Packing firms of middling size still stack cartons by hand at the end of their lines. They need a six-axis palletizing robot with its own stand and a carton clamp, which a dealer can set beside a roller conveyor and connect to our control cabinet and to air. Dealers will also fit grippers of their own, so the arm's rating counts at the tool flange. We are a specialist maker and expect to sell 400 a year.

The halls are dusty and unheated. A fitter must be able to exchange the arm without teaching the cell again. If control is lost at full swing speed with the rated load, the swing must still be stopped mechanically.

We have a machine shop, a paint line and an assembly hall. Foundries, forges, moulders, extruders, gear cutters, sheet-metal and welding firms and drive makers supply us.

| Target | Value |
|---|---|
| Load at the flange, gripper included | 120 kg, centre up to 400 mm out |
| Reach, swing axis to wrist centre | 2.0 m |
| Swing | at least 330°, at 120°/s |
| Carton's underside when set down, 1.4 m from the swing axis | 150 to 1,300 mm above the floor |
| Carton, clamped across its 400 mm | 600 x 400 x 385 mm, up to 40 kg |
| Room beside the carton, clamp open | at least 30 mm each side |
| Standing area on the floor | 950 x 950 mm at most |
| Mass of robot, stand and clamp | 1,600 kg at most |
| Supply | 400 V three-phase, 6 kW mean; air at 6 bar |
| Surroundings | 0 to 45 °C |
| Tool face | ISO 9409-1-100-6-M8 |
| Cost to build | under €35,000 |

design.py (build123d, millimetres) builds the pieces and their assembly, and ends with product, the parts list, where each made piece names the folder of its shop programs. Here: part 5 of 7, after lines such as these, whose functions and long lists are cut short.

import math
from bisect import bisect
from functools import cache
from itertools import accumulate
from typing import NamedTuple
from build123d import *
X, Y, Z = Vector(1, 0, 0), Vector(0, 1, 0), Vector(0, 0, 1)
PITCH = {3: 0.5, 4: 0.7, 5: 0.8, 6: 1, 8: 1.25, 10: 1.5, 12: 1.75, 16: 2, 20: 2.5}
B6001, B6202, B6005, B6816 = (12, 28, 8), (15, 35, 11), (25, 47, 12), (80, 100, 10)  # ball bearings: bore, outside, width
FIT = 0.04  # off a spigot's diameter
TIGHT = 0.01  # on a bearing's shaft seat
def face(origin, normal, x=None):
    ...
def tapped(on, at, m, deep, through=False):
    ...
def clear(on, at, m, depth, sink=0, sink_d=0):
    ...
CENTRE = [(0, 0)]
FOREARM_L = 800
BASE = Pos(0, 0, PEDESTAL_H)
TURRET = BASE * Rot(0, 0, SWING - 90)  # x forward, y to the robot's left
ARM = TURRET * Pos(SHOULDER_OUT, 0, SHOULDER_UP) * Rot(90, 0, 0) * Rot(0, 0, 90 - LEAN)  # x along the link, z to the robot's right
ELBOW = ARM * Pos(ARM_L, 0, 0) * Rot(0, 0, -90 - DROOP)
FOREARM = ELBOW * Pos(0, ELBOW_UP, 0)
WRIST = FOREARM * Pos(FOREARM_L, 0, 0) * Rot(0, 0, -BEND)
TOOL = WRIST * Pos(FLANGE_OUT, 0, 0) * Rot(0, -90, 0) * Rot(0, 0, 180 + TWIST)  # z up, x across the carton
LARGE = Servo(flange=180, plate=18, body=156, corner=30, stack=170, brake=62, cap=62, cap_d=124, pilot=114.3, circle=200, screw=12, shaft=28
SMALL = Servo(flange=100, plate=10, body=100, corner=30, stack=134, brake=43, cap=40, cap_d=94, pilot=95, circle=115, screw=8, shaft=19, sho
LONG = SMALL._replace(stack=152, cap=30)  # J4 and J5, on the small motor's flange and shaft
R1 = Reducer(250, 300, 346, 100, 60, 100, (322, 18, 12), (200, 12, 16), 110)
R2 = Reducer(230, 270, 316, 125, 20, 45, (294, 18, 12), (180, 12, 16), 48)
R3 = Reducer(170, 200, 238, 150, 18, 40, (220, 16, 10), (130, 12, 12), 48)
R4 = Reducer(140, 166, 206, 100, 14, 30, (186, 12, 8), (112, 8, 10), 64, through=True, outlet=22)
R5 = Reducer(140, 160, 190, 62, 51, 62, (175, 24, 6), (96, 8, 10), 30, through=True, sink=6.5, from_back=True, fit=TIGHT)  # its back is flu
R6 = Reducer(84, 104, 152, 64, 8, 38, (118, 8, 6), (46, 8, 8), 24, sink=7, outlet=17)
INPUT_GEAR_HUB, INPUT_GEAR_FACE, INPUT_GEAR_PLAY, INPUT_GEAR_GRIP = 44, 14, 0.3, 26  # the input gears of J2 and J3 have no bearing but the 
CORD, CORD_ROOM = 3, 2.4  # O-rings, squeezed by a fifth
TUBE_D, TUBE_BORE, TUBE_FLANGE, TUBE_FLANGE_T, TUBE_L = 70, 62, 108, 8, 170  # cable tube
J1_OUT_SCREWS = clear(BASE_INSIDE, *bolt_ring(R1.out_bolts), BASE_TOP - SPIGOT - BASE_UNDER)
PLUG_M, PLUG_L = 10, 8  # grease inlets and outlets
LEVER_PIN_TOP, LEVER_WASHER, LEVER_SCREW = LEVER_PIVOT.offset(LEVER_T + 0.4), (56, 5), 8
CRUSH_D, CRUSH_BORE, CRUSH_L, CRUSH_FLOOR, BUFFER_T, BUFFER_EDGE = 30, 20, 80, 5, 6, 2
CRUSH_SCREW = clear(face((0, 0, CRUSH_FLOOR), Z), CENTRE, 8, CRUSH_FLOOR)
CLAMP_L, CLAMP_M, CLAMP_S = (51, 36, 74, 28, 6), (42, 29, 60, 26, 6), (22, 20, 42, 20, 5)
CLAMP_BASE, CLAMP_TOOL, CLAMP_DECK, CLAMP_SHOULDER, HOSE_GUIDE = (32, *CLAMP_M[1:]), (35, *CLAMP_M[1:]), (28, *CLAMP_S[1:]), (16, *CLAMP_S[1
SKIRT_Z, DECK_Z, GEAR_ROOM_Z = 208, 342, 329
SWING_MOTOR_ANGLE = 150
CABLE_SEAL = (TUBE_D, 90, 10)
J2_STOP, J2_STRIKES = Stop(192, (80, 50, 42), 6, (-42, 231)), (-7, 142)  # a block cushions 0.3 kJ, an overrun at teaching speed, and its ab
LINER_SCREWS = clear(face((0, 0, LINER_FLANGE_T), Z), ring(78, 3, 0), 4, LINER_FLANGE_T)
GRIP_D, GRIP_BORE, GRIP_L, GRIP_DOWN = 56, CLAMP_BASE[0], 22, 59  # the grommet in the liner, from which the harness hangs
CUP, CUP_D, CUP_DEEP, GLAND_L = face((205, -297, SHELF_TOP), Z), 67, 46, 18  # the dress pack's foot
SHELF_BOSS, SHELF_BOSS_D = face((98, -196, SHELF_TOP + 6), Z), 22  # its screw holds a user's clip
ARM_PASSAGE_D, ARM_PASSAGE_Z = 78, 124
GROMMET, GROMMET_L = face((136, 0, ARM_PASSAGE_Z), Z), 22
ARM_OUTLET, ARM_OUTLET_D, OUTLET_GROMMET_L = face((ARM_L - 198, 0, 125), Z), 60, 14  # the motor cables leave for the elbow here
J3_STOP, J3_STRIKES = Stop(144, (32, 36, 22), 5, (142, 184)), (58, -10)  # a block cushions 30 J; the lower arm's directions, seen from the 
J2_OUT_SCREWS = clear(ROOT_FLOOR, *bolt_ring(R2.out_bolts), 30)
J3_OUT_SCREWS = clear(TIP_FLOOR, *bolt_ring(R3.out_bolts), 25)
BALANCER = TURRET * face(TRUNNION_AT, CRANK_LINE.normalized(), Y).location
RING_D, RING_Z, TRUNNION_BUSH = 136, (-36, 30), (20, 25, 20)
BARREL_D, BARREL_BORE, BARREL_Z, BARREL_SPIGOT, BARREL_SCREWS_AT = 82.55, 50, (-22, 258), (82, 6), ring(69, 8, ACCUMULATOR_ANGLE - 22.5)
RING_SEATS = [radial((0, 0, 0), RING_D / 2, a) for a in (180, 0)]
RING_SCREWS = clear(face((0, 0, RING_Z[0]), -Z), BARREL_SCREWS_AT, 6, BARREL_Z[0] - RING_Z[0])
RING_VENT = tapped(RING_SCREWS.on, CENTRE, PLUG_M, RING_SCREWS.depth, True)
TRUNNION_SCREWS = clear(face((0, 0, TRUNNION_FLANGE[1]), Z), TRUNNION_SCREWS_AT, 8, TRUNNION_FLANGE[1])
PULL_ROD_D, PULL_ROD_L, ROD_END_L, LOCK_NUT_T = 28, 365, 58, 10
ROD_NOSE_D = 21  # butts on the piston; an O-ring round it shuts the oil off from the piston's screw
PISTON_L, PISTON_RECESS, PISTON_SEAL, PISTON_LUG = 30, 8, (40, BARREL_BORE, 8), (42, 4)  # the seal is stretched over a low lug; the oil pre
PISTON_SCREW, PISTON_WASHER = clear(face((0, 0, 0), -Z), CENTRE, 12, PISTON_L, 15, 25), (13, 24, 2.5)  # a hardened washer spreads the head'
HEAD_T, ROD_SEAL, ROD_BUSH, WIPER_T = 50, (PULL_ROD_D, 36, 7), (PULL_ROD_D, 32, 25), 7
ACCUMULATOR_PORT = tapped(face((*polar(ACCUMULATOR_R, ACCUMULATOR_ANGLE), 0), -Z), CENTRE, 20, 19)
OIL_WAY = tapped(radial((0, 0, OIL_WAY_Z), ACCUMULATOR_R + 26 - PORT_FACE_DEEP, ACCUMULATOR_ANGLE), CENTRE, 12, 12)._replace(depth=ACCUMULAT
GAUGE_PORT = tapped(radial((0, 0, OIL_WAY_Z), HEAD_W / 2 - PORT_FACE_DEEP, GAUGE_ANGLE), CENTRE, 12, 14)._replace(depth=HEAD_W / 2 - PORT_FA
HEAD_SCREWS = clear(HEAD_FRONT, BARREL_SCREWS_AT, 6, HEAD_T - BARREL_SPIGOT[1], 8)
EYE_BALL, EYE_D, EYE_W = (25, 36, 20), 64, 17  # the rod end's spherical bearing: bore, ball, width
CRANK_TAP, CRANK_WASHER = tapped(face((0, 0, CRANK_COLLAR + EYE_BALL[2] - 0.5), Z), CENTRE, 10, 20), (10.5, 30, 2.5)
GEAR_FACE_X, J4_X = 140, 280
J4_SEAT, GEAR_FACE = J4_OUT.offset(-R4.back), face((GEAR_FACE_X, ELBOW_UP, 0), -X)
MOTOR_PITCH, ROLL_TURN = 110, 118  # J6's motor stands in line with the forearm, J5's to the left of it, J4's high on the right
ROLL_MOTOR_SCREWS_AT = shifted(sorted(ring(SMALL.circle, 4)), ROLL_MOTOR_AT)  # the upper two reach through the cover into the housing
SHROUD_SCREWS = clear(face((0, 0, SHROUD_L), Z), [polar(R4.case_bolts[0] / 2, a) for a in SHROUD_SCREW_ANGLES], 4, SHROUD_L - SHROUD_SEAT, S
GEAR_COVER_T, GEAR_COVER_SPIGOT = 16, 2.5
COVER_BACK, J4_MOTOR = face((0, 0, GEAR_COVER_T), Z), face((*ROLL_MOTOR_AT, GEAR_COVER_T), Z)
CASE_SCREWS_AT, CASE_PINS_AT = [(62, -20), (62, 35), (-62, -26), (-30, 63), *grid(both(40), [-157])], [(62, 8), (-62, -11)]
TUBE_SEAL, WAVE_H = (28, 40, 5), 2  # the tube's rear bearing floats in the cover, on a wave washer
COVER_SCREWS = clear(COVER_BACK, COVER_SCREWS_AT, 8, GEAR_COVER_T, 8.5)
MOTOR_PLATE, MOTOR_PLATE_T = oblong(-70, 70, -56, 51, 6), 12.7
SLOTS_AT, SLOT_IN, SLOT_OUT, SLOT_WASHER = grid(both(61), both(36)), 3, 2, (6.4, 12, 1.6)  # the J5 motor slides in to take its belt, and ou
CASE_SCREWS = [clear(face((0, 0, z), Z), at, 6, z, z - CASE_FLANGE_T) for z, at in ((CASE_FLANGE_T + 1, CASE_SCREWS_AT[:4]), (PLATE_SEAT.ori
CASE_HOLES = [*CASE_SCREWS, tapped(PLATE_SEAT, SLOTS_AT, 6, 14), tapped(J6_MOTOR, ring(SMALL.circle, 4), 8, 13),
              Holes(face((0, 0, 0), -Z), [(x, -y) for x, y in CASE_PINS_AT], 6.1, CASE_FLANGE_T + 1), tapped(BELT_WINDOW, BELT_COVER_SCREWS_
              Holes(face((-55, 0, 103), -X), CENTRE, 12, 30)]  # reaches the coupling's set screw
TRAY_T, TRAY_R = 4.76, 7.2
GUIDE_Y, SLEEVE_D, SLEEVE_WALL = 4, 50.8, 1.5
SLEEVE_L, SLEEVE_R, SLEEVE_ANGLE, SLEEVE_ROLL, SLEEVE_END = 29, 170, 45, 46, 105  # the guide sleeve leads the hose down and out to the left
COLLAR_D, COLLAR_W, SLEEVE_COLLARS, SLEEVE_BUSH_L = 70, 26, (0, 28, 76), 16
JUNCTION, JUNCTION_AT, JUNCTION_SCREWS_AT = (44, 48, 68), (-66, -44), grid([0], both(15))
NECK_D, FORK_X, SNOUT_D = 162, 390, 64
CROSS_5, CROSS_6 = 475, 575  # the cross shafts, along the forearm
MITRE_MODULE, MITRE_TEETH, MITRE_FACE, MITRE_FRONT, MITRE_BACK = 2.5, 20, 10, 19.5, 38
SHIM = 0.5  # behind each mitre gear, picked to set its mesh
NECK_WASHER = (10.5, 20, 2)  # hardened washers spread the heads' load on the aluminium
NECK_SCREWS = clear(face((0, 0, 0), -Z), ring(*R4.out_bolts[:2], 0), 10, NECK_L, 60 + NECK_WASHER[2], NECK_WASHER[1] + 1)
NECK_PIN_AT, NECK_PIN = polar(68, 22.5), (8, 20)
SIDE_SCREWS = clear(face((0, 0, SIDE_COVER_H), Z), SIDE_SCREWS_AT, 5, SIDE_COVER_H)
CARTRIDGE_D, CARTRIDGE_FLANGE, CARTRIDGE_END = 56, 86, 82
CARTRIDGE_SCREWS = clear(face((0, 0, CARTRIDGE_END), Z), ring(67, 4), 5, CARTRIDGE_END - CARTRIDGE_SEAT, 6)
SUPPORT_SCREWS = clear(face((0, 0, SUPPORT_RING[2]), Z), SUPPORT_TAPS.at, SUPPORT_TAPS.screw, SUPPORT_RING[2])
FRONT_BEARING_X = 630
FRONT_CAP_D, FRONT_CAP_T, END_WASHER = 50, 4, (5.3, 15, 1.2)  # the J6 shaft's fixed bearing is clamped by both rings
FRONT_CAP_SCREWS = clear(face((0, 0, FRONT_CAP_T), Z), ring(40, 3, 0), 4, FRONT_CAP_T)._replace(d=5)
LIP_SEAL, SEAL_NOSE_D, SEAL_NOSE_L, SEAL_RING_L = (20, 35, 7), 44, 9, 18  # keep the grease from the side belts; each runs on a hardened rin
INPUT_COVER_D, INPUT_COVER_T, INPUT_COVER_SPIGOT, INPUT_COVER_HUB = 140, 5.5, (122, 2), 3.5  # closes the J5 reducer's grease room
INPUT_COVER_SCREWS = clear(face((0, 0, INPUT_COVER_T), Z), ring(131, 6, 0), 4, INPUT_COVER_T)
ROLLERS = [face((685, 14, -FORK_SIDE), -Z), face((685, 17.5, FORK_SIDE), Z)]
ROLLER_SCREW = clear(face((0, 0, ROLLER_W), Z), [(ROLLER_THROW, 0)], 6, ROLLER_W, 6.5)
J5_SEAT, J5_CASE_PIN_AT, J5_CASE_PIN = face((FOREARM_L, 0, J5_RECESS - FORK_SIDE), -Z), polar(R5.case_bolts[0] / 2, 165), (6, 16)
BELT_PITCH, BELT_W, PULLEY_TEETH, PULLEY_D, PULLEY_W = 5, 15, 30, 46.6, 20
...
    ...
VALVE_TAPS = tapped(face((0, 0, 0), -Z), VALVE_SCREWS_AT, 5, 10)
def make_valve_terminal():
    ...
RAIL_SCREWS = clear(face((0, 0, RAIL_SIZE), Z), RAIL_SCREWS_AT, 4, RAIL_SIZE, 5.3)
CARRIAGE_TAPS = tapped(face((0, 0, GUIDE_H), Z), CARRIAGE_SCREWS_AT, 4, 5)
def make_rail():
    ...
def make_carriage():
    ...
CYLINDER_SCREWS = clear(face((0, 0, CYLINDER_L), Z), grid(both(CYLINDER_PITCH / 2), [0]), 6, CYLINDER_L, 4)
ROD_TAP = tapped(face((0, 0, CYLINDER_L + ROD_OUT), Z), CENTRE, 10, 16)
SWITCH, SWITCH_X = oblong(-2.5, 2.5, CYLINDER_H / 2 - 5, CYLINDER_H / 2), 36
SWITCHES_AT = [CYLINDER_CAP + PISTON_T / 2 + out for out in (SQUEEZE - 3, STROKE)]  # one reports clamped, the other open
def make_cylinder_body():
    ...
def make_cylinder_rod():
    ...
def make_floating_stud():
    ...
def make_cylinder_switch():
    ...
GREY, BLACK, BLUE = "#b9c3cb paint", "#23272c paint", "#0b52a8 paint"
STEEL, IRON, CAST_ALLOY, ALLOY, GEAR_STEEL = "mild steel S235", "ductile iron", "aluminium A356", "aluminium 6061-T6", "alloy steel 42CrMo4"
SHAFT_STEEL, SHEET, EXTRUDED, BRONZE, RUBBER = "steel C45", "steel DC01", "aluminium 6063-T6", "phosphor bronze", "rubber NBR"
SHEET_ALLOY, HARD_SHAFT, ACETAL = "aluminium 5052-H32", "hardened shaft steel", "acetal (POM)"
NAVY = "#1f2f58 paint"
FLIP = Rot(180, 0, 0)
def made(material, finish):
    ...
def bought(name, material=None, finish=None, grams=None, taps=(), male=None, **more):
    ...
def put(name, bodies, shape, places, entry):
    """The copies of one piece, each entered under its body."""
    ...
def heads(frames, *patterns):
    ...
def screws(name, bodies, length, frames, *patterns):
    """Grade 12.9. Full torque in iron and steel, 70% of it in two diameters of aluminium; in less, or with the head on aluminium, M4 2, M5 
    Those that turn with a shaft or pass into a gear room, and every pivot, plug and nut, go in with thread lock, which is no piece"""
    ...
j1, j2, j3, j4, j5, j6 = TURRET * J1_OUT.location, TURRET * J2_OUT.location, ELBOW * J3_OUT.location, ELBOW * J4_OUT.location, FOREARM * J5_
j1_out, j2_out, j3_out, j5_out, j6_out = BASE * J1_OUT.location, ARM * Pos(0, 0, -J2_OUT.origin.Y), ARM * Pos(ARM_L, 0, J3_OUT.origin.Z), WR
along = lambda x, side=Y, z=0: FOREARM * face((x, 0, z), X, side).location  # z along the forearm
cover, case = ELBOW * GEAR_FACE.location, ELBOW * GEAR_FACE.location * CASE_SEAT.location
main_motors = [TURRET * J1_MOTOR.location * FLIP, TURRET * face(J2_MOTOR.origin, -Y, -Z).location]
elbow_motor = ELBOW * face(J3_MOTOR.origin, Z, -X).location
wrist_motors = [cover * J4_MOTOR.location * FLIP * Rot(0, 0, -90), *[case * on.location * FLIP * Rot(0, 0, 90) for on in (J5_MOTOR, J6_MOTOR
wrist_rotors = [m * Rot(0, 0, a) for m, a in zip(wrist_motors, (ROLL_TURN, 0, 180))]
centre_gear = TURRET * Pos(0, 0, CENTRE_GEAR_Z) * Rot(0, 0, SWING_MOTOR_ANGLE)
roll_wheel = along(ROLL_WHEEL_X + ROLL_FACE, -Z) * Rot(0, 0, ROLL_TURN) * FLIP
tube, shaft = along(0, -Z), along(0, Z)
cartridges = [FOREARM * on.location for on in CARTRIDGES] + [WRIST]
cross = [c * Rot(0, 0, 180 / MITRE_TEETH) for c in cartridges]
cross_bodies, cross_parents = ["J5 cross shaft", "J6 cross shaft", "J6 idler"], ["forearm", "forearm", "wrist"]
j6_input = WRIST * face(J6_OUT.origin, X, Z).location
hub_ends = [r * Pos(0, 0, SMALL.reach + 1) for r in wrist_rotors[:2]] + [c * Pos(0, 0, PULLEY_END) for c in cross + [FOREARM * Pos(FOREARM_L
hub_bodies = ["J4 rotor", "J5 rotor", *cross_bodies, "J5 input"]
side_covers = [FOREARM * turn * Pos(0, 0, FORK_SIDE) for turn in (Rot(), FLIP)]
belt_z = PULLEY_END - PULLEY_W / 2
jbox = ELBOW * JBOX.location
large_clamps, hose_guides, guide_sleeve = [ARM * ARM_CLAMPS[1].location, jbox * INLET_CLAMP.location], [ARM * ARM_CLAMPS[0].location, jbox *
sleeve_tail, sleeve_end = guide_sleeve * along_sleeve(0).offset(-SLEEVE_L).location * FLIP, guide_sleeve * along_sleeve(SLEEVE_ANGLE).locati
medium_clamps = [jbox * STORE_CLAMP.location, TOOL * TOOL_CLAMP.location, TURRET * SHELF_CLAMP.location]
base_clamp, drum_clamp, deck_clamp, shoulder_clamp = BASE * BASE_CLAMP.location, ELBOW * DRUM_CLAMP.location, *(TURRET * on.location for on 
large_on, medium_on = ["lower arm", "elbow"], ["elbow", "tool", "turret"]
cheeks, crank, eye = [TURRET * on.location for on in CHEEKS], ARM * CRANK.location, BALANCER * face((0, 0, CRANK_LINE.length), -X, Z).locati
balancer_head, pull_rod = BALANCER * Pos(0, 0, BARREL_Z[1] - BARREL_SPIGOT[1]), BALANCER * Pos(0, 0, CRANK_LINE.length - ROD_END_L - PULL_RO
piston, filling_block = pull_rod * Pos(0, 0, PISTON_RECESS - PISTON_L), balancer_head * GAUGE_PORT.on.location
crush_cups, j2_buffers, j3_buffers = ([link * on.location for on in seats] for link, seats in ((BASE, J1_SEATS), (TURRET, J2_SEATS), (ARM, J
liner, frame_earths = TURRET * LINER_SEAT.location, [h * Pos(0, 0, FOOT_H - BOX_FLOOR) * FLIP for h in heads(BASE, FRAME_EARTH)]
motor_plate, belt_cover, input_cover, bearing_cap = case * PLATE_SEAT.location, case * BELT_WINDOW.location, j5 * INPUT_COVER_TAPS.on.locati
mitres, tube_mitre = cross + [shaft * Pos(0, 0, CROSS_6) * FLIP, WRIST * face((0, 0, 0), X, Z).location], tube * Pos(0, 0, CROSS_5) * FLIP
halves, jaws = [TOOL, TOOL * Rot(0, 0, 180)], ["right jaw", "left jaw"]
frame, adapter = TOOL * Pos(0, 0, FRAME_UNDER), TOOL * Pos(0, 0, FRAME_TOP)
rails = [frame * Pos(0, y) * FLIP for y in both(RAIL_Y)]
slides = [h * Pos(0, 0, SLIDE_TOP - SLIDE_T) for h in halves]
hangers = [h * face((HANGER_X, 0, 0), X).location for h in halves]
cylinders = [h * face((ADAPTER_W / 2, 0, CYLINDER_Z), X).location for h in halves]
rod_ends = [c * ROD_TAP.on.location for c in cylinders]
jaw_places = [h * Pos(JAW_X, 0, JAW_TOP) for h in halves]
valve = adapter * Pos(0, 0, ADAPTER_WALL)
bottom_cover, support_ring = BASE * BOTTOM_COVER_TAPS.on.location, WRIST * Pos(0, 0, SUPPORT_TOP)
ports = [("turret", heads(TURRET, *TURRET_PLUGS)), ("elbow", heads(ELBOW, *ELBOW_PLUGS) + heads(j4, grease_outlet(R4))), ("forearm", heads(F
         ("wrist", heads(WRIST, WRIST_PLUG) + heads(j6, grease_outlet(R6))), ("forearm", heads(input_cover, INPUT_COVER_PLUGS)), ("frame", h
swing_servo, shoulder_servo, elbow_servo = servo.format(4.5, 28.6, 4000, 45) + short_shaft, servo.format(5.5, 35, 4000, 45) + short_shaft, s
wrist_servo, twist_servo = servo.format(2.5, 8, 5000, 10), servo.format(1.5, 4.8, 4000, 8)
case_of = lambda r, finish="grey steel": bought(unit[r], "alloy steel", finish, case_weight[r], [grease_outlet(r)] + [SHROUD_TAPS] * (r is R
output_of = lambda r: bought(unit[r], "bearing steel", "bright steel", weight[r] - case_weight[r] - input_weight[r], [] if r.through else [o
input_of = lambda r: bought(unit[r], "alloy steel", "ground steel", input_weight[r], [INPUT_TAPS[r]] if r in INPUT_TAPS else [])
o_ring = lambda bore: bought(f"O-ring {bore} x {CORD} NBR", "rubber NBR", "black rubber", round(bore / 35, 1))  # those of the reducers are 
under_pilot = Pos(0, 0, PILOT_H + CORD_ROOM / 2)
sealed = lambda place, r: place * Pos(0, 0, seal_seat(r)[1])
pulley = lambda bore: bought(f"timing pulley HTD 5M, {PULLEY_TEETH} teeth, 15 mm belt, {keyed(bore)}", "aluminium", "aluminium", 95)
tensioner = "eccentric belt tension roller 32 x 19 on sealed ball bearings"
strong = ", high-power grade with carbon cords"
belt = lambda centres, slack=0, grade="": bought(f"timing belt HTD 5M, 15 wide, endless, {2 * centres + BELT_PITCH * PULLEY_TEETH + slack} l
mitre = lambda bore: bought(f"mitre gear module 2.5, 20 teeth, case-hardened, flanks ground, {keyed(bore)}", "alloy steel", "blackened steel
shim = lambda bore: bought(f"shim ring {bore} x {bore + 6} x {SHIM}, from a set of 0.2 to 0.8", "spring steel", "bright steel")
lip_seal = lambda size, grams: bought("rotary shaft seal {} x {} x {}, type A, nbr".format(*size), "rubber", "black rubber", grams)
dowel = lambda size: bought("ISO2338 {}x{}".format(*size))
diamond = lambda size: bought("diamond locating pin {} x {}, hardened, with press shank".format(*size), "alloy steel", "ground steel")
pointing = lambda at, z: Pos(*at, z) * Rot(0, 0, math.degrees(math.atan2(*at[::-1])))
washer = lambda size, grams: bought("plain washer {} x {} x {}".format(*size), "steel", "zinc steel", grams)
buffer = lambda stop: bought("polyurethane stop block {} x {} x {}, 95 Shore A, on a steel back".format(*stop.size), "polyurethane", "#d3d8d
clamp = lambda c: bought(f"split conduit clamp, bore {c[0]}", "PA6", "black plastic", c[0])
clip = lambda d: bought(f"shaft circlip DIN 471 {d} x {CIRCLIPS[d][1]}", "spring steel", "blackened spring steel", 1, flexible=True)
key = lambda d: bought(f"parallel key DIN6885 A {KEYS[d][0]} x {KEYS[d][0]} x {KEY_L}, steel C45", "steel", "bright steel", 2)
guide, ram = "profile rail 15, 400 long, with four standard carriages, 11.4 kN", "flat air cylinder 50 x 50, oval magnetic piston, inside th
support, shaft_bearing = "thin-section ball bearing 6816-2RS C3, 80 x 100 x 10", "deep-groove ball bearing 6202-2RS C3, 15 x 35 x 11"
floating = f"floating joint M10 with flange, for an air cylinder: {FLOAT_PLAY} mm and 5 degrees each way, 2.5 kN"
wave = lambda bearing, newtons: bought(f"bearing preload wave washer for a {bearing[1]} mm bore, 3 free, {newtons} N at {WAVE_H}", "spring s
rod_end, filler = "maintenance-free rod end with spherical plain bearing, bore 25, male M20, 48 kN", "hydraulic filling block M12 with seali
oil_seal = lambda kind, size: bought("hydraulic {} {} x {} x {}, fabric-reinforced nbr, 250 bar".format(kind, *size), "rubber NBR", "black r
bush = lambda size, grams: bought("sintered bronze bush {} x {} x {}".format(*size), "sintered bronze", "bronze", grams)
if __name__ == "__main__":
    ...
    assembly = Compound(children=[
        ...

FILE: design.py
        *put("Lever screw", "frame", make_sunk_screw(LEVER_SCREW, 20), BASE * LEVER_PIN_TOP.offset(LEVER_WASHER[1]).location, bought("ISO10642 M8x20")),  # Lever screw
        *put("Crush cup", "frame", make_crush_cup(), crush_cups, made(STEEL, "blackened steel")),  # Crush cup
        *screws("Crush cup screw", "frame", 20, crush_cups, CRUSH_SCREW),  # Crush cup screw
        *put("J1 buffer", "frame", make_plug_buffer(), [c * Pos(0, 0, CRUSH_L) for c in crush_cups], bought(f"polyurethane push-in buffer {CRUSH_D} x {BUFFER_T}, 95 Shore A, for a {CRUSH_BORE} mm hole", "TPU", "#d3d8d6 plastic", 14)),  # J1 buffer

        *put("J2 buffer", "turret", make_buffer(J2_STOP), j2_buffers, buffer(J2_STOP)),  # J2 buffer
        *screws("J2 buffer screw", "turret", 16, j2_buffers, buffer_screws(J2_STOP)),  # J2 buffer screw
        *put("J3 buffer", "lower arm", make_buffer(J3_STOP), j3_buffers, buffer(J3_STOP)),  # J3 buffer
        *screws("J3 buffer screw", "lower arm", 16, j3_buffers, buffer_screws(J3_STOP)),  # J3 buffer screw
        *put("J1 reducer case", "turret", make_reducer_case(R1), j1, case_of(R1, "blackened steel")),  # J1 reducer case
        *put("J1 reducer output", "frame", make_reducer_output(R1), j1_out, output_of(R1)),  # J1 reducer output
        *put("J1 reducer input", "J1 input", make_reducer_input(R1), j1 * Rot(0, 0, -SWING_MOTOR_ANGLE), input_of(R1)),  # J1 reducer input
        *put("J1 O-ring", "turret", make_o_ring(o_ring_bore(R1)), sealed(j1, R1), o_ring(340)),  # J1 O-ring
        *screws("J1 case screw", "turret", 60, j1, case_bolts(R1)),  # J1 case screw
        *screws("J1 output screw", "frame", 50, BASE, J1_OUT_SCREWS),  # J1 output screw
        *put("Centre gear", "J1 input", make_centre_gear(), centre_gear, made(GEAR_STEEL, "bright steel")),  # Centre gear
        *screws("Centre gear screw", "J1 input", 20, centre_gear, CENTRE_GEAR_SCREWS),  # Centre gear screw
        *put("Turret", "turret", make_turret(), TURRET, made(IRON, GREY)),  # Turret
        *put("Cable tube seal", "turret", make_shaft_seal(TUBE_D, CABLE_SEAL[1] + 0.3, CABLE_SEAL[2]), TURRET * Pos(0, 0, GEAR_ROOM_Z + 9) * FLIP, lip_seal(CABLE_SEAL, 45)),  # Cable tube seal
        *put("Cable liner", "turret", make_cable_liner(), liner, made(ACETAL, "black plastic")),  # Cable liner
        *screws("Liner screw", "turret", 12, liner, LINER_SCREWS),  # Liner screw
        *put("Shelf screw", "turret", make_cap_screw(8, 12), TURRET * SHELF_BOSS.location, bought("ISO4762 M8x12", finish="zinc steel")),  # Shelf screw
        *put("Harness grip", "turret", sleeve(GRIP_BORE, GRIP_D + 1, GRIP_L, 2), liner * Pos(0, 0, -GRIP_DOWN), bought(f"split rubber cable grommet, bore {GRIP_BORE}", "rubber EPDM", "black rubber", 35)),  # Harness grip
        *put("Swing motor stator", "turret", make_motor_stator(LARGE), main_motors[0], bought(swing_servo, "steel", BLACK, 13000)),  # Swing motor stator
        *put("Swing motor rotor", "J1 rotor", make_motor_rotor(LARGE), main_motors[0], bought(swing_servo, "steel", "bright steel", 5500, [shaft_tap(LARGE)])),  # Swing motor rotor
        *put("Swing motor brake", "turret", make_motor_brake(LARGE), main_motors[0], bought(swing_servo, "steel", BLACK, 3500)),  # Swing motor brake
        *put("Swing motor encoder", "turret", make_motor_encoder(LARGE), main_motors[0], bought(swing_servo, "aluminium", BLACK, 600)),  # Swing motor encoder
        *put("Shoulder motor stator", "turret", make_motor_stator(LARGE), main_motors[1], bought(shoulder_servo, "steel", BLACK, 15000)),  # Shoulder motor stator
        *put("Shoulder motor rotor", "J2 rotor", make_motor_rotor(LARGE), main_motors[1], bought(shoulder_servo, "steel", "bright steel", 6000, [shaft_tap(LARGE)])),  # Shoulder motor rotor
        *put("Shoulder motor brake", "turret", make_motor_brake(LARGE), main_motors[1], bought(shoulder_servo, "steel", BLACK, 3500)),  # Shoulder motor brake
        *put("Shoulder motor encoder", "turret", make_motor_encoder(LARGE), main_motors[1], bought(shoulder_servo, "aluminium", BLACK, 600)),  # Shoulder motor encoder
        *screws("Motor bolt", ["turret", "turret", "elbow"], 35, main_motors + [elbow_motor], motor_bolts(LARGE)),  # Motor bolt
        *put("Motor O-ring", ["turret", "turret", "elbow"], make_o_ring(108), [m * under_pilot for m in main_motors + [elbow_motor]], o_ring(108)),  # Motor O-ring
        *put("Swing pinion", "J1 rotor", make_swing_pinion(), main_motors[0] * Pos(0, 0, LARGE.shoulder), made(GEAR_STEEL, "bright steel")),  # Swing pinion
        *put("Pinion retainer", "J1 rotor", make_pinion_retainer(), main_motors[0] * Pos(0, 0, LARGE.reach + 1), made(SHAFT_STEEL, "blackened steel")),  # Pinion retainer
        *put("Pinion screw", "J1 rotor", make_sunk_screw(8, 20), main_motors[0] * Pos(0, 0, LARGE.reach + 1 + END_WASHERS[8][1]), bought("ISO10642 M8x20")),  # Pinion screw
        *put("J2 reducer case", "turret", make_reducer_case(R2), j2, case_of(R2, GREY)),  # J2 reducer case
        *put("J2 reducer output", "lower arm", make_reducer_output(R2), j2_out, output_of(R2)),  # J2 reducer output
        *put("J2 reducer input", "J2 rotor", make_input_gear(R2), j2 * Rot(0, 0, -90), input_of(R2)),  # J2 reducer input
        *put("J2 O-ring", "turret", make_o_ring(o_ring_bore(R2)), sealed(j2, R2), o_ring(265)),  # J2 O-ring
        *screws("J2 case screw", "turret", 45, j2, case_bolts(R2)),  # J2 case screw
        *put("Lower arm", "lower arm", make_lower_arm(), ARM, made(IRON, GREY)),  # Lower arm
        *screws("J2 output screw", "lower arm", 55, ARM, J2_OUT_SCREWS),  # J2 output screw
        *screws("J3 output screw", "lower arm", 45, ARM, J3_OUT_SCREWS),  # J3 output screw
        *put("Crank pin", "lower arm", make_crank_pin(), crank, made(GEAR_STEEL, "blackened steel")),  # Crank pin
        *put("Crank washer", "lower arm", sleeve(*CRANK_WASHER), eye * Pos(0, 0, EYE_BALL[2] / 2), washer(CRANK_WASHER, 12)),  # Crank washer
        *screws("Crank screw", "lower arm", 20, eye, clear(face((0, 0, EYE_BALL[2] / 2 + CRANK_WASHER[2]), Z), CENTRE, CRANK_TAP.screw, CRANK_WASHER[2])),  # Crank screw
        *put("Trunnion pin", "turret", make_trunnion_pin(), cheeks, made(GEAR_STEEL, "zinc steel")),  # Trunnion pin
        *screws("Trunnion screw", "turret", 20, cheeks, TRUNNION_SCREWS),  # Trunnion screw
        *put("Trunnion ring", "balancer", make_trunnion_ring(), BALANCER, made(SHAFT_STEEL, GREY)),  # Trunnion ring
        *put("Trunnion bush", "balancer", sleeve(TRUNNION_BUSH[0], TRUNNION_BUSH[1] + FIT, TRUNNION_BUSH[2]), [BALANCER * on.offset(-TRUNNION_BUSH[2]).location for on in RING_SEATS], bought("cast bronze bush with graphite plugs {} x {} x {}".format(*TRUNNION_BUSH), BRONZE, "bronze", 30)),  # Trunnion bush
        *put("Breather", "balancer", make_port_plug(PLUG_M), heads(BALANCER, RING_VENT), bought("sintered bronze breather vent M10", "sintered bronze", "bronze", 12, male=(PLUG_M, 0, -PLUG_L))),  # Breather
        *put("Balancer barrel", "balancer", make_balancer_barrel(), BALANCER, made(SHAFT_STEEL, BLACK)),  # Balancer barrel
        *screws("Barrel screw", "balancer", 30, BALANCER, RING_SCREWS),  # Barrel screw
        *put("Barrel O-ring", "balancer", make_o_ring(BARREL_BORE), BALANCER * Pos(0, 0, BARREL_Z[1] - CORD_ROOM / 2), o_ring(BARREL_BORE)),  # Barrel O-ring
        *put("Balancer head", "balancer", make_balancer_head(), balancer_head, made(STEEL, BLACK)),  # Balancer head
        *screws("Head screw", "balancer", 50, balancer_head, HEAD_SCREWS),  # Head screw
        *put("Rod seal", "balancer", sleeve(ROD_SEAL[0] - FIT, ROD_SEAL[1] + 1.3, ROD_SEAL[2]), balancer_head * Pos(0, 0, BARREL_SPIGOT[1]), oil_seal("rod seal", ROD_SEAL)),  # Rod seal
        *put("Rod bush", "balancer", sleeve(ROD_BUSH[0], ROD_BUSH[1] + FIT, ROD_BUSH[2]), balancer_head * Pos(0, 0, BARREL_SPIGOT[1] + ROD_SEAL[2]), bush(ROD_BUSH, 32)),  # Rod bush
        *put("Rod wiper", "balancer", sleeve(ROD_SEAL[0] - FIT, ROD_SEAL[1] + 0.6, WIPER_T), balancer_head * Pos(0, 0, HEAD_T - WIPER_T), oil_seal("rod wiper", (*ROD_SEAL[:2], WIPER_T))),  # Rod wiper
        *put("Oil plug", "balancer", make_port_plug(OIL_WAY.screw), heads(balancer_head, OIL_WAY), bought("screw plug M12 with sealing edge, 400 bar", "steel", "blackened steel", 20, male=(OIL_WAY.screw, 0, -PLUG_L))),  # Oil plug
        *put("Accumulator", "balancer", make_accumulator(), heads(balancer_head, ACCUMULATOR_PORT), bought("diaphragm accumulator 2 l, 210 bar, nitrogen at 110 bar, port M20 with sealing edge", "steel", "#4a5563 paint", 5200, male=(ACCUMULATOR_PORT.screw, 0, -15))),  # Accumulator
        *put("Filling block", "balancer", make_filling_block(), filling_block, bought(filler, "steel", "zinc steel", 700, [GAUGE_TAP], (GAUGE_PORT.screw, 0, -12))),  # Filling block
        *put("Valve cap", "balancer", make_valve_cap(), [filling_block * on.location for on in FILLING_PORTS], bought(filler, "PA6", "#e3cf3a plastic", 20)),  # Valve cap
        *put("Pressure gauge", "balancer", make_pressure_gauge(), heads(filling_block, GAUGE_TAP), bought("pressure gauge 63, 250 bar, back entry M12, in a rubber guard", "brass", "black plastic", 230, male=(GAUGE_TAP.screw, 0, -9))),  # Pressure gauge
        *put("Balancer rod", "balancer rod", make_balancer_rod(), pull_rod, made(SHAFT_STEEL, "chrome")),  # Balancer rod
        *put("Balancer piston", "balancer rod", make_balancer_piston(), piston, made(BRONZE, "bronze")),  # Balancer piston
        *put("Piston seal", "balancer rod", sleeve(PISTON_SEAL[0] - 1.6, *PISTON_SEAL[1:]), piston * Pos(0, 0, PISTON_GROOVE[0]), oil_seal("piston seal", PISTON_SEAL)),  # Piston seal
        *put("Piston O-ring", "balancer rod", make_o_ring(ROD_NOSE_D), pull_rod * Pos(0, 0, CORD_ROOM / 2), o_ring(ROD_NOSE_D)),  # Piston O-ring
        *put("Piston washer", "balancer rod", sleeve(*PISTON_WASHER, 0), heads(piston, PISTON_SCREW), bought("ISO7089 M12, 300 HV", finish="blackened steel")),  # Piston washer
        *screws("Piston screw", "balancer rod", 30, piston * Pos(0, 0, -PISTON_WASHER[2]), PISTON_SCREW),  # Piston screw
        *put("Rod end", "balancer rod", make_rod_end(), eye, bought(rod_end, "alloy steel", "blackened steel", 420, threads=[{"male": True, "d": 20, "pitch": PITCH[20], "from": [-38, 0, 0], "to": [-ROD_END_L - 30, 0, 0]}])),  # Rod end
        *put("Rod end ball", "lower arm", make_rod_end_ball(), eye, bought(rod_end, "bearing steel", "ground steel", 65)),  # Rod end ball
        *put("Lock nut", "balancer rod", make_nut(20, 30, LOCK_NUT_T), pull_rod * Pos(0, 0, PULL_ROD_L), bought("thin hexagon nut M20", "steel", "zinc steel", 36, [tapped(face((0, 0, LOCK_NUT_T), Z), CENTRE, 20, LOCK_NUT_T)])),  # Lock nut
        *put("J3 reducer case", "elbow", make_reducer_case(R3), j3, case_of(R3)),  # J3 reducer case
        *put("J3 reducer output", "lower arm", make_reducer_output(R3), j3_out, output_of(R3)),  # J3 reducer output
        *put("J3 reducer input", "J3 rotor", make_input_gear(R3), j3 * Rot(0, 0, 180), input_of(R3)),  # J3 reducer input
        *screws("Input gear screw", ["J2 rotor", "J3 rotor"], 40, [main_motors[1], elbow_motor], clear(face((0, 0, LARGE.reach + INPUT_GEAR_GRIP), Z), CENTRE, LARGE.end_screw, INPUT_GEAR_GRIP)),  # Input gear screw
        *put("J3 O-ring", "elbow", make_o_ring(o_ring_bore(R3)), sealed(j3, R3), o_ring(195)),  # J3 O-ring
        *screws("J3 case screw", "elbow", 45, j3, case_bolts(R3)),  # J3 case screw
        *put("Elbow housing", "elbow", make_elbow_housing(), ELBOW, made(CAST_ALLOY, GREY)),  # Elbow housing
        *put("Elbow motor stator", "elbow", make_motor_stator(LARGE), elbow_motor, bought(elbow_servo, "steel", BLACK, 10500)),  # Elbow motor stator
        *put("Elbow motor rotor", "J3 rotor", make_motor_rotor(LARGE), elbow_motor, bought(elbow_servo, "steel", "bright steel", 4500, [shaft_tap(LARGE)])),  # Elbow motor rotor
        *put("Elbow motor brake", "elbow", make_motor_brake(LARGE), elbow_motor, bought(elbow_servo, "steel", BLACK, 3000)),  # Elbow motor brake
        *put("Elbow motor encoder", "elbow", make_motor_encoder(LARGE), elbow_motor, bought(elbow_servo, "PA6", "#c0283c plastic", 600)),  # Elbow motor encoder
        *put("J4 reducer case", "elbow", make_reducer_case(R4), j4, case_of(R4, GREY)),  # J4 reducer case
        *put("J4 reducer output", "forearm", make_reducer_output(R4), j4, output_of(R4)),  # J4 reducer output
        *put("J4 reducer input", "J4 input", make_reducer_input(R4), along(J4_X, -Z) * Rot(0, 0, ROLL_TURN), input_of(R4)),  # J4 reducer input
        *put("J4 O-ring", "elbow", make_o_ring(o_ring_bore(R4)), sealed(j4, R4), o_ring(160)),  # J4 O-ring
        *screws("J4 case screw", "elbow", 35, j4, case_bolts(R4)),  # J4 case screw
        *screws("J4 output screw", "forearm", 110, j4, output_bolts(R4)),  # J4 output screw
        *put("Nose shroud", "elbow", make_nose_shroud(), shrouds := [ELBOW * J4_SEAT.location * Rot(0, 0, a) for a in (0, 180)], made(CAST_ALLOY, GREY)),  # Nose shroud
        *screws("Shroud screw", "elbow", 16, shrouds, SHROUD_SCREWS),  # Shroud screw
        *put("Roll wheel", "J4 input", make_roll_wheel(), roll_wheel, made(GEAR_STEEL, "bright steel")),  # Roll wheel
        *screws("Roll wheel screw", "J4 input", 20, roll_wheel, ROLL_WHEEL_SCREWS),  # Roll wheel screw
        *put("Roll pinion", "J4 rotor", make_roll_pinion(), wrist_rotors[0] * Pos(0, 0, SMALL.shoulder), made(GEAR_STEEL, "bright steel")),  # Roll pinion
        *put("Roll motor O-ring", "elbow", make_o_ring(89), wrist_motors[0] * under_pilot, o_ring(89)),  # Roll motor O-ring
        *put("Gear cover", "elbow", make_gear_cover(), cover, made(ALLOY, GREY)),  # Gear cover
        *screws("Gear cover screw", "elbow", 20, cover, COVER_SCREWS),  # Gear cover screw
        *put("Tube seal", "elbow", make_shaft_seal(TUBE_SEAL[0], TUBE_SEAL[1] + 0.3, TUBE_SEAL[2]), cover * Pos(0, 0, TUBE_SEAL[2] - GEAR_COVER_SPIGOT) * FLIP, lip_seal(TUBE_SEAL, 7)),  # Tube seal
        *put("Wave washer", "elbow", make_wave_washer(B6005), case * Pos(0, 0, -B6005[2]), wave(B6005, 100)),  # Wave washer
        *put("Case dowel", "elbow", sleeve(0, 6, 20), [case * Pos(x, y, -10) for x, y in CASE_PINS_AT], bought("ISO2338 6x20")),  # Case dowel
        *put("Motor case", "elbow", make_motor_case(), case, made(CAST_ALLOY, GREY)),  # Motor case
        *put("Access plug", "elbow", sleeve(0, CASE_HOLES[-1].d + 0.4, 8), case * CASE_HOLES[-1].on.offset(-10).location, bought("rubber blanking plug for a 12 mm hole", "rubber EPDM", "black rubber", 1)),  # Access plug
        *screws("Motor case screw", "elbow", 20, case, *CASE_SCREWS),  # Motor case screw
        *put("Motor plate", "elbow", make_motor_plate(), motor_plate, made(STEEL, "blackened steel")),  # Motor plate
        *put("Slot washer", "elbow", sleeve(*SLOT_WASHER), [motor_plate * Pos(x, y, MOTOR_PLATE_T) for x, y in SLOTS_AT], washer(SLOT_WASHER, 1)),  # Slot washer
        *screws("Slot screw", "elbow", 25, motor_plate, clear(MOTOR_PLATE_TOP.offset(SLOT_WASHER[2]), SLOTS_AT, 6, MOTOR_PLATE_T)),  # Slot screw
        *put("Belt cover", "elbow", make_belt_cover(), belt_cover, made(SHEET, GREY)),  # Belt cover
        *screws("Belt cover screw", "elbow", 8, belt_cover, BELT_COVER_SCREWS),  # Belt cover screw
        *put("Wrist motor stator", "elbow", make_motor_stator(LONG), wrist_motors[:2], bought(wrist_servo, "steel", GREY, 4900)),  # Wrist motor stator
        *put("Wrist motor rotor", ["J4 rotor", "J5 rotor"], make_motor_rotor(LONG), wrist_rotors[:2], bought(wrist_servo, "steel", "bright steel", 2000, [shaft_tap(LONG)])),  # Wrist motor rotor
        *put("Wrist motor brake", "elbow", make_motor_brake(LONG), wrist_motors[:2], bought(wrist_servo, "steel", GREY, 1000)),  # Wrist motor brake
        *put("Wrist motor encoder", "elbow", make_motor_encoder(LONG), wrist_motors[:2], bought(wrist_servo, "aluminium", GREY, 250)),  # Wrist motor encoder
        *put("Twist motor stator", "elbow", make_motor_stator(SMALL), wrist_motors[2], bought(twist_servo, "steel", GREY, 3200)),  # Twist motor stator
        *put("Twist motor rotor", "J6 rotor", make_motor_rotor(SMALL), wrist_rotors[2], bought(twist_servo, "steel", "bright steel", 1300, [shaft_tap(SMALL)])),  # Twist motor rotor
        *put("Twist motor brake", "elbow", make_motor_brake(SMALL), wrist_motors[2], bought(twist_servo, "steel", GREY, 900)),  # Twist motor brake
        *put("Twist motor encoder", "elbow", make_motor_encoder(SMALL), wrist_motors[2], bought(twist_servo, "aluminium", GREY, 250)),  # Twist motor encoder
        *screws("Wrist motor screw", "elbow", 20, wrist_motors[1:], motor_bolts(SMALL)),  # Wrist motor screw
        *screws("Roll motor screw", "elbow", 20, cover, clear(COVER_BACK.offset(SMALL.plate), ROLL_MOTOR_SCREWS_AT[:2], SMALL.screw, SMALL.plate)),  # Roll motor screw
        *screws("Roll motor bolt", "elbow", 40, cover, clear(COVER_BACK.offset(SMALL.plate), ROLL_MOTOR_SCREWS_AT[2:], SMALL.screw, SMALL.plate)),  # Roll motor bolt
        *put("Motor pulley", "J5 rotor", make_pulley(SMALL.shaft, MOTOR_HUB, False), wrist_rotors[1] * Pos(0, 0, SMALL.shoulder), pulley(SMALL.shaft)),  # Motor pulley
        *put("Tube pulley", "J5 tube", make_pulley(25, TUBE_HUB - WAVE_H), tube * Pos(0, 0, CASE_X - WAVE_H) * FLIP, pulley(25)),  # Tube pulley
        *put("Motor belt", "elbow", make_belt(MOTOR_PITCH), along(REAR_BELT_X, -Z), belt(MOTOR_PITCH, grade=strong)),  # Motor belt
        *put("Coupling", "J6 rotor", make_coupling(), shaft * Pos(0, 0, COUPLING_X), bought("disc coupling, bores 19 and 15 with keyways, 25 N m", "aluminium", "aluminium", 150, COUPLING_TAPS)),  # Coupling
        *put("Set screw", "J6 rotor", make_set_screw(), [shaft * Pos(0, 0, COUPLING_X) * h.on.offset((d - COUPLING_D) / 2).location for h, d in zip(COUPLING_TAPS, (SMALL.shaft, 15))], bought("cup-point set screw M5 x 12", "alloy steel", "blackened steel", 1.3, male=(5, 12, 1.25))),  # Set screw
        *put("Drive tube", "J5 tube", make_drive_tube(), tube, made(SHAFT_STEEL, "bright steel")),  # Drive tube
        *put("Steady bush", "J5 tube", sleeve(DRIVE_SHAFT_D + 0.04, STEADY_D + 0.04, STEADY_L), tube * Pos(0, 0, TUBE_MOUTH[-1][1]), bought("drawn-cup needle bearing 5/8 x 13/16 x 5/8 inch, with one seal", "bearing steel", "bright steel", 12)),  # Steady bush
        *put("Drive shaft", "J6 rotor", make_drive_shaft(), shaft, made(HARD_SHAFT, "bright steel")),  # Drive shaft
        *put("Tube bearing inner", "J5 tube", make_inner_ring(B6005), tube_bearings := [along(CASE_X - WAVE_H), along(CROSS_5 - MITRE_BACK) * FLIP], bought("BEARING 6005")),  # Tube bearing inner
        *put("Tube bearing outer", ["elbow", "forearm"], make_outer_ring(B6005), tube_bearings, bought("BEARING 6005")),  # Tube bearing outer
        *put("Tube key", "J5 tube", make_key(25), [tube * Pos(0, 0, z) for z in TUBE_KEYS], key(25)),  # Tube key
        *put("Tube circlip", "J5 tube", make_circlip(25), [tube * Pos(0, 0, z) for z in TUBE_CLIPS], clip(25)),  # Tube circlip
        *put("Tube mitre gear", "J5 tube", make_mitre_gear(25), tube_mitre, mitre(25)),  # Tube mitre gear
        *put("Tube shim", "J5 tube", sleeve(25.1, 31, SHIM, 0), tube_mitre * Pos(0, 0, MITRE_BACK - SHIM), shim(25)),  # Tube shim
        *put("Forearm neck", "forearm", make_forearm_neck(), along(J4_X), made(CAST_ALLOY, GREY)),  # Forearm neck
        *put("Fork washer", "forearm", sleeve(*NECK_WASHER, 0), heads(along(J4_X), NECK_SCREWS), bought("ISO7089 M10, 300 HV", finish="blackened steel")),  # Fork washer
        *screws("Fork screw", "forearm", 70, along(J4_X - NECK_WASHER[2]), NECK_SCREWS),  # Fork screw

        *put("Fork dowel", "forearm", make_diamond_pin(*NECK_PIN, NECK_PIN[1] / 2), along(FORK_X) * pointing(NECK_PIN_AT, -NECK_PIN[1] / 2), diamond(NECK_PIN)),  # Fork dowel
        *put("Wrist fork", "forearm", make_wrist_fork(), FOREARM, made(CAST_ALLOY, GREY)),  # Wrist fork
        *put("Front bearing inner", "J6 rotor", make_inner_ring(B6001), front_bearing := along(FRONT_BEARING_X + B6001[2]) * FLIP, bought("BEARING 6001")),  # Front bearing inner
        *put("Front bearing outer", "forearm", make_outer_ring(B6001), front_bearing, bought("BEARING 6001")),  # Front bearing outer
        *put("Shaft washer", "J6 rotor", sleeve(*END_WASHER), front_bearing * FLIP, washer(END_WASHER, 1.5)),  # Shaft washer
        *screws("Shaft screw", "J6 rotor", 10, front_bearing * FLIP, clear(face((0, 0, END_WASHER[2]), Z), CENTRE, 5, END_WASHER[2])),  # Shaft screw
        *put("Bearing cap", "forearm", make_bearing_cap(), bearing_cap, made(ALLOY, "aluminium")),  # Bearing cap
        *screws("Bearing cap screw", "forearm", 12, bearing_cap, FRONT_CAP_SCREWS),  # Bearing cap screw
        *put("Bearing cartridge", cross_parents, make_bearing_cartridge(), cartridges, made(SHAFT_STEEL, "bright steel")),  # Bearing cartridge
        *screws("Cartridge screw", cross_parents, 20, cartridges, CARTRIDGE_SCREWS),  # Cartridge screw
        *put("Cross shaft", cross_bodies, make_cross_shaft(), cross, made(SHAFT_STEEL, "bright steel")),  # Cross shaft
        *put("Shaft bearing inner", [b for b in cross_bodies for _ in "ab"], make_inner_ring(B6202), shaft_bearings := [c * p for c in cross for p in (Pos(0, 0, MITRE_BACK), Pos(0, 0, CARTRIDGE_END) * FLIP)], bought(shaft_bearing, "bearing steel", "ground steel", 15)),  # Shaft bearing inner
        *put("Shaft bearing outer", [b for b in cross_parents for _ in "ab"], make_outer_ring(B6202), shaft_bearings, bought(shaft_bearing, "bearing steel", "ground steel", 30)),  # Shaft bearing outer
        *put("Cartridge wave washer", cross_parents, make_wave_washer(B6202), [c * Pos(0, 0, CARTRIDGE_WAVE_Z) for c in cartridges], wave(B6202, 80)),  # Cartridge wave washer
        *put("Bearing spacer", cross_bodies, make_bearing_spacer(), [c * Pos(0, 0, MITRE_BACK + B6202[2]) for c in cross], made(SHAFT_STEEL, "bright steel")),  # Bearing spacer
        *put("Mitre gear", cross_bodies + ["J6 rotor", "J6 input"], make_mitre_gear(15), mitres, mitre(15)),  # Mitre gear
        *put("Mitre shim", cross_bodies + ["J6 rotor", "J6 input"], sleeve(15.1, 21, SHIM, 0), [m * Pos(0, 0, MITRE_BACK - SHIM) for m in mitres], shim(15)),  # Mitre shim
        *put("Seal ring", hub_bodies[2:], sleeve(15 + 2 * TIGHT, LIP_SEAL[0], SEAL_RING_L), [h * Pos(0, 0, CARTRIDGE_END - PULLEY_END) for h in hub_ends[2:]], bought("hardened inner ring 15 x 20 x 18, plunge-ground for a seal", "bearing steel", "ground steel", 19)),  # Seal ring
        *put("Shaft seal", cross_parents + ["forearm"], make_shaft_seal(LIP_SEAL[0], LIP_SEAL[1] + 0.3, LIP_SEAL[2]), [c * Pos(0, 0, CARTRIDGE_TOP - 0.5) * FLIP for c in cartridges] + [input_cover * Pos(0, 0, INPUT_COVER_T) * FLIP], lip_seal(LIP_SEAL, 8)),  # Shaft seal
        *put("Shaft key", [b for b in cross_bodies for _ in "ab"] + ["J6 rotor"] * 2 + ["J6 input", "J5 input"], make_key(15), [c * Pos(0, 0, z) for c in cross for z in CROSS_KEYS] + [shaft * Pos(0, 0, z) for z in SHAFT_KEYS] + [j6_input * Pos(0, 0, INPUT_KEY[R6]), j5 * Pos(0, 0, INPUT_KEY[R5])], key(15)),  # Shaft key
        *put("Shaft circlip", ["J6 rotor", "J6 rotor", "J6 input"], make_circlip(15), [shaft * Pos(0, 0, z) for z in SHAFT_CLIPS] + [WRIST * face((MITRE_FRONT, 0, 0), -X, Z).location], clip(15)),  # Shaft circlip
        *put("Side pulley", hub_bodies[2:], make_pulley(15, SIDE_HUB - SEAL_RING_L), [h * Pos(0, 0, SEAL_RING_L - SIDE_HUB - PULLEY_W) for h in hub_ends[2:]], pulley(15)),  # Side pulley
        *put("Hub retainer", hub_bodies, make_hub_retainer(), hub_ends, made(SHAFT_STEEL, "blackened steel")),  # Hub retainer
        *put("Hub screw", hub_bodies, make_sunk_screw(5, 12), [h * Pos(0, 0, END_WASHERS[5][1]) for h in hub_ends], bought("ISO10642 M5x12")),  # Hub screw
        *put("J5 belt", "forearm", make_side_belt(CROSS_5, ROLLERS[0].origin), FOREARM * Pos(0, 0, -belt_z), belt(FOREARM_L - CROSS_5, BELT_SLACK, strong)),  # J5 belt
        *put("J6 belt", "forearm", make_side_belt(CROSS_6, ROLLERS[1].origin), FOREARM * Pos(0, 0, belt_z), belt(FOREARM_L - CROSS_6, BELT_SLACK)),  # J6 belt
        *put("Tensioner hub", "forearm", make_tensioner_hub(), rollers := [FOREARM * on.location for on in ROLLERS], bought(tensioner, "steel", "zinc steel", 50)),  # Tensioner hub
        *put("Tensioner roller", ["J5 roller", "J6 roller"], make_tensioner_roller(), rollers, bought(tensioner, "steel", "ground steel", 55)),  # Tensioner roller
        *screws("Tensioner screw", "forearm", 30, rollers, ROLLER_SCREW),  # Tensioner screw
        *put("Side cover", "forearm", make_side_cover(), side_covers, made(CAST_ALLOY, GREY)),  # Side cover
        *put("Side cover screw", "forearm", make_sunk_screw(SIDE_SCREWS.screw, 45), heads(side_covers, SIDE_SCREWS), bought("ISO10642 M5x45", finish="zinc steel")),  # Side cover screw
        *put("J5 reducer case", "forearm", make_reducer_case(R5), j5, case_of(R5, GREY)),  # J5 reducer case
        *put("J5 reducer output", "wrist", make_reducer_output(R5), j5_out, output_of(R5)),  # J5 reducer output
        *put("J5 reducer input", "J5 input", make_reducer_input(R5), j5, input_of(R5)),  # J5 reducer input
        *put("J5 O-ring", "forearm", make_o_ring(o_ring_bore(R5)), sealed(j5, R5), o_ring(154)),  # J5 O-ring
        *screws("J5 case screw", "forearm", 20, j5, case_bolts(R5)),  # J5 case screw
        *put("J5 case dowel", "forearm", make_diamond_pin(*J5_CASE_PIN, J5_CASE_PIN[1] / 2), j5 * pointing(J5_CASE_PIN_AT, J5_CASE_PIN[1] / 2 - R5.front) * FLIP, diamond(J5_CASE_PIN)),  # J5 case dowel
        *screws("J5 output screw", "wrist", 55, j5_out, output_bolts(R5)),  # J5 output screw
        *put("Output dowel", ["wrist", "tool"], make_diamond_pin(*OUTPUT_PIN, OUTPUT_PIN[1] / 2), [p * pointing(at, -OUTPUT_PIN[1] / 2) for p, at in ((j5_out * FLIP, J5_PIN_AT), (TOOL * Pos(0, 0, FLANGE_T), J6_PIN_AT))], diamond(OUTPUT_PIN)),  # Output dowel
        *put("Input cover O-ring", "forearm", make_o_ring(INPUT_COVER_SPIGOT[0] - 2 * CORD), input_cover * Pos(0, 0, CORD_ROOM / 2 - GREASE_ROOM), o_ring(INPUT_COVER_SPIGOT[0] - 2 * CORD)),  # Input cover O-ring
        *put("Input cover", "forearm", make_input_cover(), input_cover, made(SHAFT_STEEL, "blackened steel")),  # Input cover
        *screws("Input cover screw", "forearm", 12, input_cover, INPUT_COVER_SCREWS),  # Input cover screw
        *put("Support bearing inner", "wrist", make_inner_ring(B6816), support_ring * FLIP, bought(support, "bearing steel", "ground steel", 55)),  # Support bearing inner
        *put("Support bearing outer", "forearm", make_outer_ring(B6816), support_ring * FLIP, bought(support, "bearing steel", "ground steel", 95)),  # Support bearing outer
        *put("Support ring", "wrist", make_support_ring(), support_ring, made(SHAFT_STEEL, "blackened steel")),  # Support ring
        *screws("Support ring screw", "wrist", 12, support_ring, SUPPORT_SCREWS),  # Support ring screw
        *put("Wrist housing", "wrist", make_wrist_housing(), WRIST, made(IRON, GREY)),  # Wrist housing
        *put("J6 reducer case", "wrist", make_reducer_case(R6), j6, case_of(R6, "blackened steel")),  # J6 reducer case
        *put("J6 reducer output", "tool", make_reducer_output(R6), j6_out, output_of(R6)),  # J6 reducer output
        *put("J6 reducer input", "J6 input", make_reducer_input(R6), j6_input, input_of(R6)),  # J6 reducer input
        *put("J6 O-ring", "wrist", make_o_ring(o_ring_bore(R6)), sealed(j6, R6), o_ring(98)),  # J6 O-ring
        *screws("J6 case screw", "wrist", 35, j6, case_bolts(R6)),  # J6 case screw
        *put("Tool flange", "tool", make_tool_flange(), TOOL, made(SHAFT_STEEL, "blackened steel")),  # Tool flange
        *screws("J6 output screw", "tool", 20, TOOL, FLANGE_SCREWS),  # J6 output screw
        *put("Grease plug", [body for body, places in ports for _ in places], make_grease_plug(), [p for _, places in ports for p in places], bought("socket screw plug M10, with sealant", "steel", "blackened steel", 4, male=(PLUG_M, 0, -PLUG_L))),  # Grease plug
        *put("Large hose clamp", large_on, make_hose_clamp(CLAMP_L), large_clamps, clamp(CLAMP_L)),  # Large hose clamp
        *put("Hose gland", "turret", sleeve(CLAMP_L[0], CUP_D + 1, GLAND_L, 2), TURRET * CUP.offset(-GLAND_L).location, bought("split rubber conduit grommet, bore 51", "rubber EPDM", "black rubber", 25)),  # Hose gland
        *put("Hose guide", large_on, make_hose_clamp(HOSE_GUIDE), hose_guides, bought("sliding conduit guide, bore 62", "PA6", "black plastic", 50)),  # Hose guide
        *screws("Large clamp screw", large_on * 2, 16, large_clamps + hose_guides, clamp_screws(CLAMP_L)),  # Large clamp screw
        *put("Tool hose clamp", medium_on[:2], make_hose_clamp(CLAMP_TOOL), medium_clamps[:2], bought("split clamp with cable star, bore 35", "PA6", "black plastic", 45)),  # Tool hose clamp
        *put("Hose trumpet", "tool", make_hose_trumpet(), medium_clamps[1] * face((-CLAMP_TOOL[3] / 2, 0, CLAMP_TOOL[1]), -X).location, bought("dress pack trumpet, bore 37", "PA6", "#2f4f96 plastic", 20)),  # Hose trumpet
        *put("Hose clamp", "turret", make_hose_clamp(CLAMP_M), medium_clamps[2], clamp(CLAMP_M)),  # Hose clamp
        *put("Guide sleeve", "elbow", make_guide_sleeve(), guide_sleeve, made(SHEET_ALLOY, NAVY)),  # Guide sleeve
        *put("Sleeve bush", "elbow", make_sleeve_bush(), [sleeve_tail, sleeve_end * Pos(0, 0, SLEEVE_END)], bought("push-in edge bush for 2 in tube", "PA6", "black plastic", 5)),  # Sleeve bush
        *put("Protector ring", "elbow", sleeve(SLEEVE_D - 0.6, COLLAR_D, COLLAR_W, 4), [sleeve_end * Pos(0, 0, z) for z in SLEEVE_COLLARS], bought("dress pack protector ring, bore 50", "rubber EPDM", "#2f4f96 rubber", 50)),  # Protector ring
        *put("Outlet grommet", "lower arm", sleeve(CLAMP_S[0], ARM_OUTLET_D + 1, OUTLET_GROMMET_L, 2), ARM * ARM_OUTLET.location, bought("split rubber cable grommet, bore 22", "rubber EPDM", "black rubber", 40)),  # Outlet grommet
        *put("Grommet", "lower arm", sleeve(CLAMP_M[0], ARM_PASSAGE_D + 1, GROMMET_L, 2), ARM * face(GROMMET.origin, X).offset(-GROMMET_L / 2).location, bought("split rubber conduit grommet, bore 42", "rubber EPDM", "black rubber", 90)),  # Grommet
        *put("Base clamp", "frame", make_hose_clamp(CLAMP_BASE), base_clamp, clamp(CLAMP_BASE)),  # Base clamp
        *screws("Hose clamp screw", medium_on + ["frame"], 20, medium_clamps + [base_clamp], clamp_screws(CLAMP_M)),  # Hose clamp screw
        *put("Cable clamp", "elbow", make_hose_clamp(CLAMP_S), drum_clamp, clamp(CLAMP_S)),  # Cable clamp
        *put("Deck clamp", "turret", make_hose_clamp(CLAMP_DECK), deck_clamp, clamp(CLAMP_DECK)),  # Deck clamp
        *put("Shoulder clamp", "turret", make_hose_clamp(CLAMP_SHOULDER), shoulder_clamp, clamp(CLAMP_SHOULDER)),  # Shoulder clamp
        *screws("Cable clamp screw", ["elbow", "turret", "turret"], 16, [drum_clamp, deck_clamp, shoulder_clamp], clamp_screws(CLAMP_S)),  # Cable clamp screw
        *put("Dress plate", "elbow", make_dress_plate(), jbox, made(SHEET_ALLOY, NAVY)),  # Dress plate
        *put("Box tray", "elbow", make_box_tray(), jbox, made(SHEET_ALLOY, "dark grey paint")),  # Box tray
        *screws("Tray screw", "elbow", 25, jbox, TRAY_FEET),  # Tray screw
        *put("Junction block", "elbow", make_junction_block(), jbox * Pos(*JUNCTION_AT, TRAY_T), bought("tool junction block: M12 8-pin pair, air pair, exhaust silencer, pressure switch 24 V", "aluminium", "dark grey paint", 420)),  # Junction block
        *screws("Junction screw", "elbow", 10, jbox * Pos(*JUNCTION_AT, TRAY_T), JUNCTION_SCREWS),  # Junction screw
        *put("Box lid", "elbow", make_box_lid(), jbox, made(SHEET, GREY)),  # Box lid
        *screws("Lid screw", "elbow", 8, jbox, *LID_SCREWS),  # Lid screw
        *put("Centring ring", "tool", make_centring_ring(), TOOL * Pos(0, 0, -PLATE_T - ADAPTER_PILOT.depth), made(ALLOY, "aluminium")),  # Centring ring
        *put("Flange dowel", "tool", sleeve(0, *FLANGE_DOWEL), TOOL * Pos(*FLANGE_PIN_AT[0], 10 - FLANGE_DOWEL[1]), dowel(FLANGE_DOWEL)),  # Flange dowel
        *put("Adapter plate", "tool", make_adapter_plate(), TOOL * Pos(0, 0, -PLATE_T), made(ALLOY, "aluminium")),  # Adapter plate
        *put("Adapter tube", "tool", make_adapter_tube(), adapter, made(EXTRUDED, "#5f6f86 paint")),  # Adapter tube
        *screws("Adapter screw", "tool", 25, TOOL, clear(face((0, 0, -PLATE_T), -Z), FLANGE_BOLTS_AT, 8, PLATE_T)),  # Adapter screw
        *screws("Gripper bolt", "tool", 30, TOOL * Pos(0, 0, -PLATE_T), TUBE_BOLTS),  # Gripper bolt
        *put("Gripper nut", "tool", make_nut(8, 13, 6.8), [TOOL * Pos(x, y, -PLATE_T - ADAPTER_WALL) * FLIP for x, y in TUBE_BOLTS.at], bought("ISO4032 M8")),  # Gripper nut
        *put("Valve terminal", "tool", make_valve_terminal(), valve, bought("valve terminal 5/2 24 V 3 W with pilot check valves and three sensor inputs", "aluminium", "black plastic", 1100, [VALVE_TAPS])),  # Valve terminal
        *screws("Valve screw", "tool", 30, frame, FRAME_HOLES[1]),  # Valve screw
        *put("Gripper frame", "tool", make_gripper_frame(), frame, made(ALLOY, "aluminium")),  # Gripper frame
        *screws("Frame screw", "tool", 22, frame, FRAME_SCREWS),  # Frame screw
        *put("Rail", "tool", make_rail(), rails, bought(guide, "bearing steel", "ground steel", 580)),  # Rail
        *screws("Rail screw", "tool", 20, rails, RAIL_SCREWS),  # Rail screw
        *put("Rail carriage", jaws, make_carriage(), [r * Pos(s * x, 0) for s in (1, -1) for x in CARRIAGES_X for r in rails], bought(guide, "bearing steel", "ground steel", 180, [CARRIAGE_TAPS])),  # Rail carriage
        *put("Slide plate", jaws, make_slide_plate(), slides, made(ALLOY, "aluminium")),  # Slide plate
        *screws("Carriage screw", jaws, 35, slides, SLIDE_SCREWS),  # Carriage screw
        *put("Hanger", jaws, make_hanger(), hangers, made(ALLOY, "aluminium")),  # Hanger
        *put("Hanger screw", jaws, make_cap_screw(HANGER_SCREWS.screw, 35), heads(hangers, HANGER_SCREWS), bought("ISO4762 M8x35", finish="zinc steel")),  # Hanger screw
        *put("Jaw", jaws, make_jaw(), jaw_places, made(EXTRUDED, "aluminium")),  # Jaw
        *screws("Jaw screw", jaws, 30, jaw_places, JAW_SCREWS),  # Jaw screw
        *put("Jaw pad", jaws, make_jaw_pad(), [j * face((-PAD_T, 0, 0), X).location for j in jaw_places], made(RUBBER, "black rubber")),  # Jaw pad
        *put("Cylinder body", "tool", make_cylinder_body(), cylinders, bought(ram, "aluminium", "aluminium", 640)),  # Cylinder body
        *put("Cylinder rod", jaws, make_cylinder_rod(), cylinders, bought(ram, "stainless steel", "stainless steel", 170, [ROD_TAP])),  # Cylinder rod
        *screws("Cylinder screw", "tool", 100, cylinders, CYLINDER_SCREWS),  # Cylinder screw
        *put("Cylinder switch", "tool", make_cylinder_switch(), [c * Pos(SWITCH_X, 0, z) for c, z in zip(cylinders, SWITCHES_AT)], bought("magnetic cylinder switch 24 V PNP for a T-groove, with lead", "PA6", "black plastic", 3)),  # Cylinder switch
        *put("Floating joint stud", jaws, make_floating_stud(), rod_ends, bought(floating, "alloy steel", "blackened steel", 40, male=(ROD_TAP.screw, 0, -12))),  # Floating joint stud
